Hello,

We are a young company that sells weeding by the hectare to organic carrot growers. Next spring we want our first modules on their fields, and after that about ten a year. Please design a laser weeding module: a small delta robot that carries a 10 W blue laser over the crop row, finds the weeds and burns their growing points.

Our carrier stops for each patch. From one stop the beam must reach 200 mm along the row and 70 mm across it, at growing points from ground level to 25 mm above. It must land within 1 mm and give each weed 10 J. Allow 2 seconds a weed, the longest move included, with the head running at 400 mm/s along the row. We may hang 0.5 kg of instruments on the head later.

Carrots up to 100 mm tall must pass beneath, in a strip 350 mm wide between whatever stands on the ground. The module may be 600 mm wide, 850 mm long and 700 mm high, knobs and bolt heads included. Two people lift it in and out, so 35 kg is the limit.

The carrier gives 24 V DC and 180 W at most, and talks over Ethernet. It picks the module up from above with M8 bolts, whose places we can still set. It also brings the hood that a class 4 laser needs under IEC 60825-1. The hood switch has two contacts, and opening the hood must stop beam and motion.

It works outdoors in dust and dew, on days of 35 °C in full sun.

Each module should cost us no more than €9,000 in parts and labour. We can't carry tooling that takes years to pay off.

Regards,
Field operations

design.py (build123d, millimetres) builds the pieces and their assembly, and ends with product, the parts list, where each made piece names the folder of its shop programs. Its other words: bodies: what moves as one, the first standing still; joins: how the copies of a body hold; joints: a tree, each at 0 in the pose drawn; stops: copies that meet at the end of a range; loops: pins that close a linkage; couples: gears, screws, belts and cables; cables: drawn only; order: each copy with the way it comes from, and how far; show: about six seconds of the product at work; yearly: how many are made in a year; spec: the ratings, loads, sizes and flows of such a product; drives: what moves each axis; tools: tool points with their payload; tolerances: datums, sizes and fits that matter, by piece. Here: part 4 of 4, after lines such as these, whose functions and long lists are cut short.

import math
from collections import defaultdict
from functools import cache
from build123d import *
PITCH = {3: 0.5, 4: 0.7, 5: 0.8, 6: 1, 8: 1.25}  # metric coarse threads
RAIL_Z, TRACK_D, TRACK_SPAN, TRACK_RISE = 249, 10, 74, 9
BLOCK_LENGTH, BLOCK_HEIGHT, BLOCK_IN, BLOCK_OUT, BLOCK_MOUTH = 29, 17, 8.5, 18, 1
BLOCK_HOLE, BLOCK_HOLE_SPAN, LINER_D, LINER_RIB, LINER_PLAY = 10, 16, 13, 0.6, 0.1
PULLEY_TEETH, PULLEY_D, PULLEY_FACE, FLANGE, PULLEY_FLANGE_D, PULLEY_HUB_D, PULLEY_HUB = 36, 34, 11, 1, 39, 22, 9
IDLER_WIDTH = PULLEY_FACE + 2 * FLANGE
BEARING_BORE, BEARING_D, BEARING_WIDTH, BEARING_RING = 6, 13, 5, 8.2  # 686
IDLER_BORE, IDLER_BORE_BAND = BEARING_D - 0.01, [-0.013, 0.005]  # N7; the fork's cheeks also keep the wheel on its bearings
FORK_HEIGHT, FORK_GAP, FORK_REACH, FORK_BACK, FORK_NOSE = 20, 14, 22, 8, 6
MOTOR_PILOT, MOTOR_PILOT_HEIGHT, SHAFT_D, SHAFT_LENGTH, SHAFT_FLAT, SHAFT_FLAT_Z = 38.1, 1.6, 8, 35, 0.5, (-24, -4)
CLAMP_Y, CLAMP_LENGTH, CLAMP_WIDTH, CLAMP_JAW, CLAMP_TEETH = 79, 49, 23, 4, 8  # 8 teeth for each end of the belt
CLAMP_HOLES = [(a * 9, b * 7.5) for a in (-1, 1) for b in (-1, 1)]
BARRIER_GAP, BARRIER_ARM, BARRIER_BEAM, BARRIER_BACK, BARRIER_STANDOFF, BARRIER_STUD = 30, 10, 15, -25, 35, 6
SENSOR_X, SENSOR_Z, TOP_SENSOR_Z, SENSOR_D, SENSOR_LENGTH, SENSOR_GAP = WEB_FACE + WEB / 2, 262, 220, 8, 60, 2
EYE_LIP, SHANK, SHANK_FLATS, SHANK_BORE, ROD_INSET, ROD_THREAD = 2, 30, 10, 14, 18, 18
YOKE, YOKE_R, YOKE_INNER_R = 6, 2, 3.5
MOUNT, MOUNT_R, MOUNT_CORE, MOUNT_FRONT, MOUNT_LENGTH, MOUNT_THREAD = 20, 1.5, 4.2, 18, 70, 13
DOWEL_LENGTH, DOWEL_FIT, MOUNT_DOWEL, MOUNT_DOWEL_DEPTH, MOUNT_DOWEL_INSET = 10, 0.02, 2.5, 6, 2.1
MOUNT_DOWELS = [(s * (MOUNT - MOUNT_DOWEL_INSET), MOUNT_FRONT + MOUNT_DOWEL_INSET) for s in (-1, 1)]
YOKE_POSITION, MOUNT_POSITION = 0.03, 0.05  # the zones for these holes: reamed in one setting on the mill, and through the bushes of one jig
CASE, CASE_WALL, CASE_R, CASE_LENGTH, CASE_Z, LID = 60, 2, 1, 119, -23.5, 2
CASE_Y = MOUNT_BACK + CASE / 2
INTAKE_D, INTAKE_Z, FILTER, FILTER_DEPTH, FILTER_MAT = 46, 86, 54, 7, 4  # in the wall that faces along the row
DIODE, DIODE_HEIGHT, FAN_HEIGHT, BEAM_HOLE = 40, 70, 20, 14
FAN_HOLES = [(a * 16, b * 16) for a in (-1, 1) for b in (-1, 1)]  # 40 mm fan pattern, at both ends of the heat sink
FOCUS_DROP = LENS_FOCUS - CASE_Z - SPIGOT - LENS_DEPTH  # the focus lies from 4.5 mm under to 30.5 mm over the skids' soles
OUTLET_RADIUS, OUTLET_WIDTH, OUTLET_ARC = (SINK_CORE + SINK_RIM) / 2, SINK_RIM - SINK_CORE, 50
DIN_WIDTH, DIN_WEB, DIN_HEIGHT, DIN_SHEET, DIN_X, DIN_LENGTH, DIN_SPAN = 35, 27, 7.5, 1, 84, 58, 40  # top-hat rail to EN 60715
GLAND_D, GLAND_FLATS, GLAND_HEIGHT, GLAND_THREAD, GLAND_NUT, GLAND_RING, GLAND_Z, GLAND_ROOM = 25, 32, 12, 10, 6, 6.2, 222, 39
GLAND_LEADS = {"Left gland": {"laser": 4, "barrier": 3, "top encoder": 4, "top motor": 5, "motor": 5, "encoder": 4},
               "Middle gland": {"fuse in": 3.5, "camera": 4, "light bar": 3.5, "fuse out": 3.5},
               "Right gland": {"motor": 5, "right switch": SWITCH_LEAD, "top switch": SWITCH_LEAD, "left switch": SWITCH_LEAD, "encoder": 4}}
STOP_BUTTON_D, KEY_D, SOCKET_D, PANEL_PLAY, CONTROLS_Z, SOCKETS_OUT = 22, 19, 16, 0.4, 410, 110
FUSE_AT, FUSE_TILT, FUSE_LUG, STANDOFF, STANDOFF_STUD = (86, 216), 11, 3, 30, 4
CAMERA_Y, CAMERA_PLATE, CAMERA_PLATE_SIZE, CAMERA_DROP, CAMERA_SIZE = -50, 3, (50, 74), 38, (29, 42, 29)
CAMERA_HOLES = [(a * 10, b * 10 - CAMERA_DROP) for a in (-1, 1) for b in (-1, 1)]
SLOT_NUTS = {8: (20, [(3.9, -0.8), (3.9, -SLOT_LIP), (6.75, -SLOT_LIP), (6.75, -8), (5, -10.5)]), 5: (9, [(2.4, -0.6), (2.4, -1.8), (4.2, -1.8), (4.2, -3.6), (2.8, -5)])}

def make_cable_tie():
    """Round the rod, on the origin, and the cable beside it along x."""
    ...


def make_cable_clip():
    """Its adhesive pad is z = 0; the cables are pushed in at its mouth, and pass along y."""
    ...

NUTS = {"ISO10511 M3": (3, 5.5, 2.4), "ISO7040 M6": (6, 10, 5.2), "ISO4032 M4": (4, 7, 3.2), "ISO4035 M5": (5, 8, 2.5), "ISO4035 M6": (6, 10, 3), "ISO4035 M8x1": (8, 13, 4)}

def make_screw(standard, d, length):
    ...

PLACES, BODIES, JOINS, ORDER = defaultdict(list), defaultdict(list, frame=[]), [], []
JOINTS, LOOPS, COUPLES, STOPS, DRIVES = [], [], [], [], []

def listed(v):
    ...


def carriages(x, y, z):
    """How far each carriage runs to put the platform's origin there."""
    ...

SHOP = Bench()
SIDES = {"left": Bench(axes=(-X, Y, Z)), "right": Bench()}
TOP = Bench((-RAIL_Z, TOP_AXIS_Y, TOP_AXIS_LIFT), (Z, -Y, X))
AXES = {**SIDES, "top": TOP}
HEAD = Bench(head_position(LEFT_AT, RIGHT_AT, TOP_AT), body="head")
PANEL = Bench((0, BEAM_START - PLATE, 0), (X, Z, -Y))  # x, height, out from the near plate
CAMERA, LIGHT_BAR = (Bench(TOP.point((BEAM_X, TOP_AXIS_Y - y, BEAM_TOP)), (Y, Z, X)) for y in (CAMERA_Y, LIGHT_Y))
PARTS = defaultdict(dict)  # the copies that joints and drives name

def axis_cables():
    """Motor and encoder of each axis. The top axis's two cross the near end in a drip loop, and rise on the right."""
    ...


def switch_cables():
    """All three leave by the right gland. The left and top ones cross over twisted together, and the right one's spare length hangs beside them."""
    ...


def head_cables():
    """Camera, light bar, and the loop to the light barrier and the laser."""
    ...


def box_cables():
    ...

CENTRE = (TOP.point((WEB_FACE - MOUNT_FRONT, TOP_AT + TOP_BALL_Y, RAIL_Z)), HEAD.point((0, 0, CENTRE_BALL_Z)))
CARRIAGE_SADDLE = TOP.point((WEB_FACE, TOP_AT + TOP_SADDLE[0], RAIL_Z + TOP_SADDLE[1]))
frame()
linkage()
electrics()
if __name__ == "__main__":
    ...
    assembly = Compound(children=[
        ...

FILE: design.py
        *[place * make_cable_clip() for place in PLACES["Cable clip"]],  # Cable clip
        *[place * make_cable_tie() for place in PLACES["Cable tie"]],  # Cable tie
        *[place * make_screw("ISO4762", 6, 14) for place in PLACES["Black screw M6x14"]],  # Black screw M6x14
        *[place * make_screw("ISO4762", 8, 50) for place in PLACES["Black screw M8x50"]],  # Black screw M8x50
        *[place * make_screw("ISO7380", 3, 10) for place in PLACES["Button screw M3x10"]],  # Button screw M3x10
        *[place * make_screw("ISO7380", 3, 25) for place in PLACES["Button screw M3x25"]],  # Button screw M3x25
        *[place * make_screw("ISO7380", 3, 8) for place in PLACES["Button screw M3x8"]],  # Button screw M3x8
        *[place * make_screw("ISO7380", 4, 10) for place in PLACES["Button screw M4x10"]],  # Button screw M4x10
        *[place * make_screw("ISO7380", 4, 12) for place in PLACES["Button screw M4x12"]],  # Button screw M4x12
        *[place * make_screw("ISO7380", 4, 6) for place in PLACES["Button screw M4x6"]],  # Button screw M4x6
        *[place * make_screw("ISO7380", 5, 16) for place in PLACES["Button screw M5x16"]],  # Button screw M5x16
        *[place * make_screw("ISO7380", 6, 12) for place in PLACES["Button screw M6x12"]],  # Button screw M6x12
        *[place * make_screw("ISO7380", 8, 16) for place in PLACES["Button screw M8x16"]],  # Button screw M8x16
        *[place * make_screw("ISO7380", 8, 25) for place in PLACES["Button screw M8x25"]],  # Button screw M8x25
        *[place * make_screw("ISO7380", 8, 30) for place in PLACES["Button screw M8x30"]],  # Button screw M8x30
        *[place * make_screw("ISO4762", 3, 8) for place in PLACES["Cap screw M3x8"]],  # Cap screw M3x8
        *[place * make_screw("ISO4762", 4, 16) for place in PLACES["Cap screw M4x16"]],  # Cap screw M4x16
        *[place * make_screw("ISO4762", 5, 12) for place in PLACES["Cap screw M5x12"]],  # Cap screw M5x12
        *[place * make_screw("ISO4762", 5, 16) for place in PLACES["Cap screw M5x16"]],  # Cap screw M5x16
        *[place * make_screw("ISO4762", 5, 20) for place in PLACES["Cap screw M5x20"]],  # Cap screw M5x20
        *[place * make_screw("ISO4762", 5, 25) for place in PLACES["Cap screw M5x25"]],  # Cap screw M5x25
        *[place * make_screw("ISO4762", 6, 20) for place in PLACES["Cap screw M6x20"]],  # Cap screw M6x20
        *[place * make_screw("ISO4762", 6, 25) for place in PLACES["Cap screw M6x25"]],  # Cap screw M6x25
        *[place * make_screw("ISO4762", 6, 35) for place in PLACES["Cap screw M6x35"]],  # Cap screw M6x35
        *[place * make_screw("ISO4762", 6, 45) for place in PLACES["Cap screw M6x45"]],  # Cap screw M6x45
        *[place * make_screw("ISO4026", 4, 6) for place in PLACES["Set screw M4x6"]],  # Set screw M4x6
        *[place * make_screw("ISO10642", 3, 10) for place in PLACES["Sunk screw M3x10"]],  # Sunk screw M3x10
        *[place * make_screw("ISO10642", 3, 14) for place in PLACES["Sunk screw M3x14"]],  # Sunk screw M3x14
    ])


def made(name, material="aluminium 6061-T6", finish="aluminium", **more):
    return {name: {"folder": name.lower().replace(" ", "_"), "material": material, "finish": finish, **more}}


def thread(d, start, end, male=False, pitch=None):
    return {"male": male, "d": d, "pitch": pitch or PITCH[d], "from": list(start), "to": list(end)}


def bought(name, what, finish, material, grams, *threads):
    return {name: {"bought": what, "finish": finish, "material": material, "grams": grams, **({"threads": list(threads)} if threads else {})}}


def screws():
    standards = {"Cap": "ISO4762", "Button": "ISO7380", "Sunk": "ISO10642", "Set": "ISO4026"}
    return {name: {"bought": f"{standards[name.split()[0]]} {name.split()[-1]}", "finish": "zinc steel"} for name in PLACES if " screw " in name and name.split()[0] in standards}


def slot_nut(slot, d):
    half = SLOT_NUTS[slot][1]
    return bought(f"Slot nut M{d}", f"T-slot nut with guide rib for slot {slot}, M{d}", "zinc steel", "steel", 11 if slot == 8 else 1.5, thread(d, (0, 0, half[0][1]), (0, 0, half[-1][1])))


def panel_device(head, body, what, d, finish, grams, pitch=1):
    return {**bought(head, what, finish, "PA6", grams / 2, thread(d, (0, 0, 0), (0, 0, -12), True, pitch)), **bought(body, f"ring nut and terminals of the {head.lower()}", "black plastic", "PA6", grams / 2, thread(d, (0, 0, 0), (0, 0, -12), False, pitch))}


def cable_gland(name):
    leads = " + ".join(f"{d:g}" for d in GLAND_LEADS[name].values())
    return bought(name, f"split cable gland M25 x 1.5, IP65, with EPDM insert for {leads} mm", "black plastic", "PA6", 14, thread(GLAND_D, (0, 0, 0), (0, 0, GLAND_THREAD), True, 1.5))


EXTRUDED, SHEET, STAINLESS = "aluminium 6063-T6", "aluminium 5052-H32", "stainless steel 304"
BLACK, HARD_ANODISED, WHITE = "black anodised", "dark grey anodised", "white paint"
STEPPER = "NEMA 23 stepper motor 1.9 N m 3 A, shaft 8 x 35, with 1000-line encoder"
GUIDE = "open bearing block with polymer liner for a 10 mm track, preloaded 14 N"  # the liner is drawn with play, without its spring
ROD_END, LEFT_ROD_END = "polymer rod end M6 with 6 mm ball", "polymer rod end M6 left-hand with 6 mm ball"
LASER = "blue diode laser module 450 nm, 10 W optical, 24 V 48 W, with driver, thermal cut-out and fault output, heat sink, lens of 150 mm focus, window and fan 40 x 20"
AIR_FILTER, LASER_CONNECTOR = "fan filter 50 mm with louvres and G3 mat", "latching panel connector, 4 poles, 50 V 3 A"
LIGHT_BAR_UNIT = "white LED bar light 24 V 8 W, 200 mm, IP65"
SOCKET_KINDS = {"Supply socket": "panel plug M12 T-coded, 63 V 12 A", "Hood socket": "panel socket M12 A-coded, 4 poles, 24 V 2 A", "Data socket": "panel socket M12 D-coded for Ethernet"}

PIECES = {
    **made("Skid", EXTRUDED), **made("Upright", EXTRUDED), **made("Post", EXTRUDED), **made("Cross beam", EXTRUDED), **made("Beam", EXTRUDED),
    **made("Cross plate", SHEET), **made("Near plate", SHEET), **made("End plate", SHEET), **made("Switch plate", SHEET),
    **made("Left rail", EXTRUDED, HARD_ANODISED), **made("Right rail", EXTRUDED, HARD_ANODISED),
    **made("Web"), **made("Shelf"), **made("Top plate"), **made("Belt pad", SHEET), **made("Belt jaw", threads=[thread(3, (*at, 0), (*at, -CLAMP_JAW)) for at in CLAMP_HOLES]), **made("Stop block"),
    **made("Idler"), **made("Idler fork", threads=[thread(5, (-FORK_REACH - FORK_BACK, 0, 0), (-FORK_REACH, 0, 0))]), **made("Idler shim"), **made("Motor plate"), **made("Motor back"), **made("Shaft bracket"),
    **made("Side rod", STAINLESS, "stainless steel"), **made("Centre rod", STAINLESS, "stainless steel"),
    **made("Ball spacer"), **made("Ball washer"), **made("Top spacer"), **made("Low spacer"),
    **made("Lower yoke"), **made("Upper yoke"), **made("Laser mount", EXTRUDED), **made("Strut", SHEET), **made("Clevis"),
    **made("Laser case", EXTRUDED, BLACK), **made("Top lid", SHEET, BLACK), **made("Bottom lid", finish=BLACK), **made("Pillar"),
    **made("Box back", SHEET, WHITE), **made("Cover", SHEET, WHITE), **made("Gasket", "foam", "black rubber"), **made("Box lid", SHEET, WHITE), **made("Heat sink", EXTRUDED),
    **made("Camera plate", SHEET), **made("Motion board", "FR4", "green plastic"),
    **bought("Corner bracket", "die-cast corner bracket 40 x 40 for slot 8", "#9a9da1 paint", "aluminium", 38),
    **slot_nut(8, 8), **slot_nut(8, 6), **slot_nut(5, 4),
    **bought("Plain block", GUIDE, "zinc", "aluminium", 20),
    **bought("Tapped block", GUIDE, "zinc", "aluminium", 20, *[thread(6, (-TRACK_RISE, y, -BLOCK_HOLE), (BLOCK_HEIGHT - TRACK_RISE, y, -BLOCK_HOLE)) for y in (-BLOCK_HOLE_SPAN / 2, BLOCK_HOLE_SPAN / 2)]),
    **bought("Liner", GUIDE, "black plastic", "acetal (POM)", 1.5),
    **bought("Motor", STEPPER, "black paint", "steel", 1050),
    **bought("Motor shaft", STEPPER, "steel", "steel", 50), **bought("Encoder", STEPPER, "#2a2a2c plastic", "PA6", 70),
    **bought("Pulley", "timing pulley AT3, 36 teeth, 10 mm belt, bore 8", "aluminium", "aluminium", 38, thread(4, (-PULLEY_HUB_D / 2, 0, (IDLER_WIDTH + PULLEY_HUB) / 2), (-SHAFT_D / 2, 0, (IDLER_WIDTH + PULLEY_HUB) / 2))),
    **bought("Belt", "open timing belt AT3 x 10, polyurethane with steel cords, cut to 360 teeth", "#d9d6c8 plastic", "TPU", 25),
    **bought("Rod end", ROD_END, "black plastic", "PA6-GF30", 3.5, thread(6, (SHANK, 0, 0), (SHANK - SHANK_BORE, 0, 0))), **bought("Ball", ROD_END, "#c9b183 plastic", "acetal (POM)", 0.9),
    **bought("Left-hand rod end", LEFT_ROD_END, "black plastic", "PA6-GF30", 3.5, thread(6, (SHANK, 0, 0), (SHANK - SHANK_BORE, 0, 0))), **bought("Left-hand ball", LEFT_ROD_END, "#c9b183 plastic", "acetal (POM)", 0.9),
    **bought("Left-hand nut M6", "thin nut M6 left-hand, DIN 439", "zinc steel", "steel", 1.4, thread(6, (0, 0, 0), (0, 0, NUTS["ISO4035 M6"][2]))),
    **bought("Light barrier", "fork light barrier, 30 mm gap, 24 V, PNP dark-on, IP67", "black paint", "aluminium", 30),
    **bought("Barrier standoff", "hexagon stand-off M4 x 35, male and female", "aluminium", "aluminium", 4, thread(4, (0, 0, 0), (0, 0, -BARRIER_STUD), True), thread(4, (0, 0, BARRIER_STANDOFF), (0, 0, BARRIER_STANDOFF - 8))),
    **bought("Home switch", "inductive proximity sensor M8 x 60, flush, 3 mm on all metals, 24 V, NPN", "stainless steel", "stainless steel", 20, thread(8, (0, 0, 0), (0, 0, SENSOR_LENGTH), True, 1)),
    **bought("Laser diode", LASER, "black paint", "aluminium", 210, *[thread(3, (*at, end), (*at, abs(end - 8))) for at in FAN_HOLES for end in (0, DIODE_HEIGHT)]),
    **bought("Laser window", LASER, "clear", "glass", 1), **bought("Laser fan", LASER, "black plastic", "PBT-GF30", 28),
    **bought("Air filter", AIR_FILTER, "black plastic", "PA6", 6), **bought("Filter mat", AIR_FILTER, "#55585c plastic", "foam", 0.3),
    **bought("Laser socket", LASER_CONNECTOR, "#e6dfc8 plastic", "PA6", 1), **bought("Laser plug", LASER_CONNECTOR, "#e6dfc8 plastic", "PA6", 0.6),
    **bought("Driver", "closed-loop stepper driver 24 V 4 A with alarm output, cooled through its base, rated to 65 C ambient", "black paint", "aluminium", 280),
    **bought("DIN rail", f"top-hat rail 35 x 7.5, cut to {DIN_LENGTH}", "zinc steel", "steel", 20), **bought("End clamp", "end clamp for top-hat rail", "#9a9da1 plastic", "PA6", 5),
    **bought("Computer", "fanless vision computer 24 V 15 W with Ethernet, cooled through its base plate, rated to 70 C ambient", "#55585c paint", "aluminium", 350),
    **bought("Safety relay", "two-channel safety relay 24 V with monitored manual reset, contacts 2 x 8 A, for top-hat rail, rated to 65 C ambient", "yellow plastic", "PA6", 190),
    **bought("Main fuse", "fuse terminal with 32 V 10 A fuse", "black plastic", "PA6", 18), **bought("Control fuse", "fuse terminal with 32 V 2 A fuse", "black plastic", "PA6", 18),
    **bought("Ground terminal", "terminal block for four wires, 2.5 mm2", "#173a5e plastic", "PA6", 10),
    **bought("Light bar", LIGHT_BAR_UNIT, "black paint", "aluminium", 130), **bought("Light lens", LIGHT_BAR_UNIT, "clear", "PC", 7),
    **bought("Camera", "USB 3 colour camera 5 V 2 W with 6 mm lens", "black paint", "aluminium", 110, *[thread(3, (x, y + CAMERA_DROP, 0), (x, y + CAMERA_DROP, 6)) for x, y in CAMERA_HOLES]),
    **bought("Fuse holder", "fuse holder with blade fuse 32 V 5 A", "#e6e0d6 plastic", "PA6", 12),
    **panel_device("Stop button", "Stop contacts", "emergency stop button 22 mm, 2 NC, 24 V 3 A, IP65", STOP_BUTTON_D, "red plastic", 60),
    **panel_device("Key switch", "Key contacts", "key switch 19 mm, 2 NO, 24 V 2 A, IP65", KEY_D, "chrome", 40),
    **panel_device("Reset button", "Reset contacts", "push button 19 mm, 1 NO, 24 V 2 A, IP65", KEY_D, "blue plastic", 20),
    **panel_device("Warning lamp", "Lamp holder", "white LED signal lamp 19 mm, 24 V 0.5 W, IP65", KEY_D, "white plastic", 20),
    **{k: v for name, what in SOCKET_KINDS.items() for k, v in bought(name, f"{what}, M16 x 1.5 mounting, IP67", "chrome", "brass", 12, thread(SOCKET_D, (0, 0, 0), (0, 0, -12), True, 1.5)).items()},
    **bought("Socket nut", "ring nut and terminals of an M12 panel socket", "black plastic", "PA6", 6, thread(SOCKET_D, (0, 0, 0), (0, 0, -12), False, 1.5)),
    **{k: v for name in GLAND_LEADS for k, v in cable_gland(name).items()},
    **bought("Gland nut", "lock nut M25 x 1.5", "black plastic", "PA6", 3, thread(GLAND_D, (0, 0, 0), (0, 0, GLAND_NUT), False, 1.5)),
    **bought("Cable saddle", "screw-down cable clamp for two cables", "black plastic", "PA6", 1.5),
    **bought("Cable clip", "adhesive cable clip", "black plastic", "PA6", 0.7), **bought("Cable tie", "cable tie 2.5 mm", "white plastic", "PA6", 0.1),
    **bought("Standoff", "hexagon stand-off M3 x 30, male and female", "zinc steel", "steel", 6, thread(3, (0, 0, 0), (0, 0, -STANDOFF_STUD), True), thread(3, (0, 0, STANDOFF), (0, 0, STANDOFF - 8))),
    **bought("Plate grommet", "grommet 20 x 16 for 5 mm plate", "black rubber", "rubber EPDM", 2),
    **bought("Diamond pin", "diamond locating pin, hardened and ground, shank 2.5 m6 x 6, head 2.49 x 4", "steel", "steel", 0.3),
    **bought("Idler axle", f"parallel pin, ground, {BEARING_BORE} g6 x {FORK_HEIGHT}", "steel", "steel", 4.4),
    "Buffer": {"bought": "FOOT 10x3"}, "Mount dowel": {"bought": "ISO2338 2.5x10"}, "Case dowel": {"bought": "ISO2338 3x10"},
    "Bearing inner ring": {"bought": "BEARING 686"}, "Bearing outer ring": {"bought": "BEARING 686"},
    "End bearing inner ring": {"bought": "BEARING 688"}, "End bearing outer ring": {"bought": "BEARING 688"},
    "Box stud": {"bought": "STUD M6x16"}, "Sink stud": {"bought": "STUD M4x10"}, "Unit stud": {"bought": "STUD M4x8"}, "Lid post": {"bought": "STANDOFF M4x4"}, "Board post": {"bought": "STANDOFF M3x8"},
    "Nut M3": {"bought": "ISO10511 M3"}, "Nut M4": {"bought": "ISO4032 M4"}, "Nut M6": {"bought": "ISO7040 M6"},
    "Thin nut M5": {"bought": "ISO4035 M5"}, "Lock nut M6": {"bought": "ISO4035 M6"}, "Sensor nut": {"bought": "ISO4035 M8x1"},
    "Black screw M6x14": {"bought": "ISO4762 M6x14", "finish": "blackened steel"}, "Black screw M8x50": {"bought": "ISO4762 M8x50", "finish": "blackened steel"},
    "Washer M8": {"bought": "ISO7089 M8", "finish": "blackened steel"},
    **screws(),
}

WEEDS = [(35, -40, 3), (-40, -130, 0), (30, -210, 25)]  # the platform's x and y, and the growing point's height; a second of light gives each weed 10 J

product = {
    "name": "Laser weeding module with a linear delta",
    "yearly": 10,
    "pieces": PIECES,
    "bodies": dict(BODIES),
    "joins": JOINS,
    "joints": JOINTS,
    "loops": LOOPS,
    "couples": COUPLES,
    "stops": STOPS,
    "drives": DRIVES,
    "tools": [{"on": PARTS["head"]["lid"], "at": listed(HEAD.point((0, CASE_Y, CASE_Z - LID))), "payload_kg": 0.5}],  # on top of the laser that is drawn
    "order": ORDER,
    "tolerances": {
        "Idler": {"features": [{"at": [IDLER_BORE / 2, 0, 0], "size": IDLER_BORE_BAND}]},
        "Laser mount": {"features": [{"at": [MOUNT_DOWEL_INSET - MOUNT / 2, y, z], "position": MOUNT_POSITION} for y, _ in MOUNT_DOWELS for z in (MOUNT_DOWEL_DEPTH / 2, MOUNT_LENGTH - MOUNT_DOWEL_DEPTH / 2)]},
        **{name: {"features": [{"at": [*at, YOKE / 2], "position": YOKE_POSITION} for at in MOUNT_DOWELS]} for name in ("Upper yoke", "Lower yoke")},
    },
    # Supply: 24 V, 7.5 A at most from the carrier, through the keyed plug and the 10 A main fuse beside it, inside the box.
    # Unswitched 24 V, 1.3 A, behind the 2 A control fuse: safety relay, vision computer (which feeds the camera 5 V over USB), motion board, home switches, light barrier, light bar.
    # Switched 24 V, behind the 5 A blade fuse and the relay's 8 A contacts: 4.5 A while the three drivers run (3 A a phase, 1.5 A each from the rail);
    # 3 A while they hold and the laser fires (2 A with its fan, through the board's 3 A fuse). The warning lamp is lit whenever the laser has power.
    # 5 V, 0.5 A from the board's converter: the controller and the drivers' inputs. Each driver feeds and reads its encoder.
    # Both of the relay's channels run through the stop button, the key switch and the hood socket, for the two contacts of the carrier's hood switch:
    # the class 4 beam and the open belts need that hood. Any of them cuts motors and laser, and only the reset button brings them back. There are no brakes.
    # The board ends a shot, steady or pulsed, after 1.5 s, and blocks the steps of all axes on any driver's alarm or when the light barrier sees light. The laser's fourth core reports overheating.
    # Over the data socket the computer reads the carrier's speed, halts it for the shots and reports faults.
    # The leads to the lid are 150 mm longer than drawn, and a lead of several cores is drawn as one
    # Each motor has a 4-core cable and each encoder a cable of its own to its driver: black and grey at the sides, blue and red at the top.
    # Each home switch and the light barrier have a 3-core cable to the board. The drivers' supply and signal leads stay inside the box.
    "cables": axis_cables() + switch_cables() + head_cables() + box_cables(),
    "spec": {
        "grams": 24000,
        "volts": 24,
        "watts": 180,
        "ambient": 60,  # the air in the control box, on a calm day of 35 C in full sun
        "loads": [{"joint": drive["joint"], "newtons": drive["peak"]} for drive in DRIVES],
        "flows": [{"of": "air", "bar": 0, "in": listed(HEAD.point((0, CASE_Y + (CASE - CASE_WALL) / 2, CASE_Z + INTAKE_Z))), "out": listed(HEAD.point((OUTLET_RADIUS, CASE_Y, CASE_Z - LID / 2))), "bore": 4}],
    },
    "show": [step for x, y, height in WEEDS for step in ({"move": carriages(x, y, height + FOCUS_DROP), "seconds": 0.8}, {"light": True, "seconds": 1})] + [{"move": dict.fromkeys(AXES, 0), "seconds": 1.2}],
}
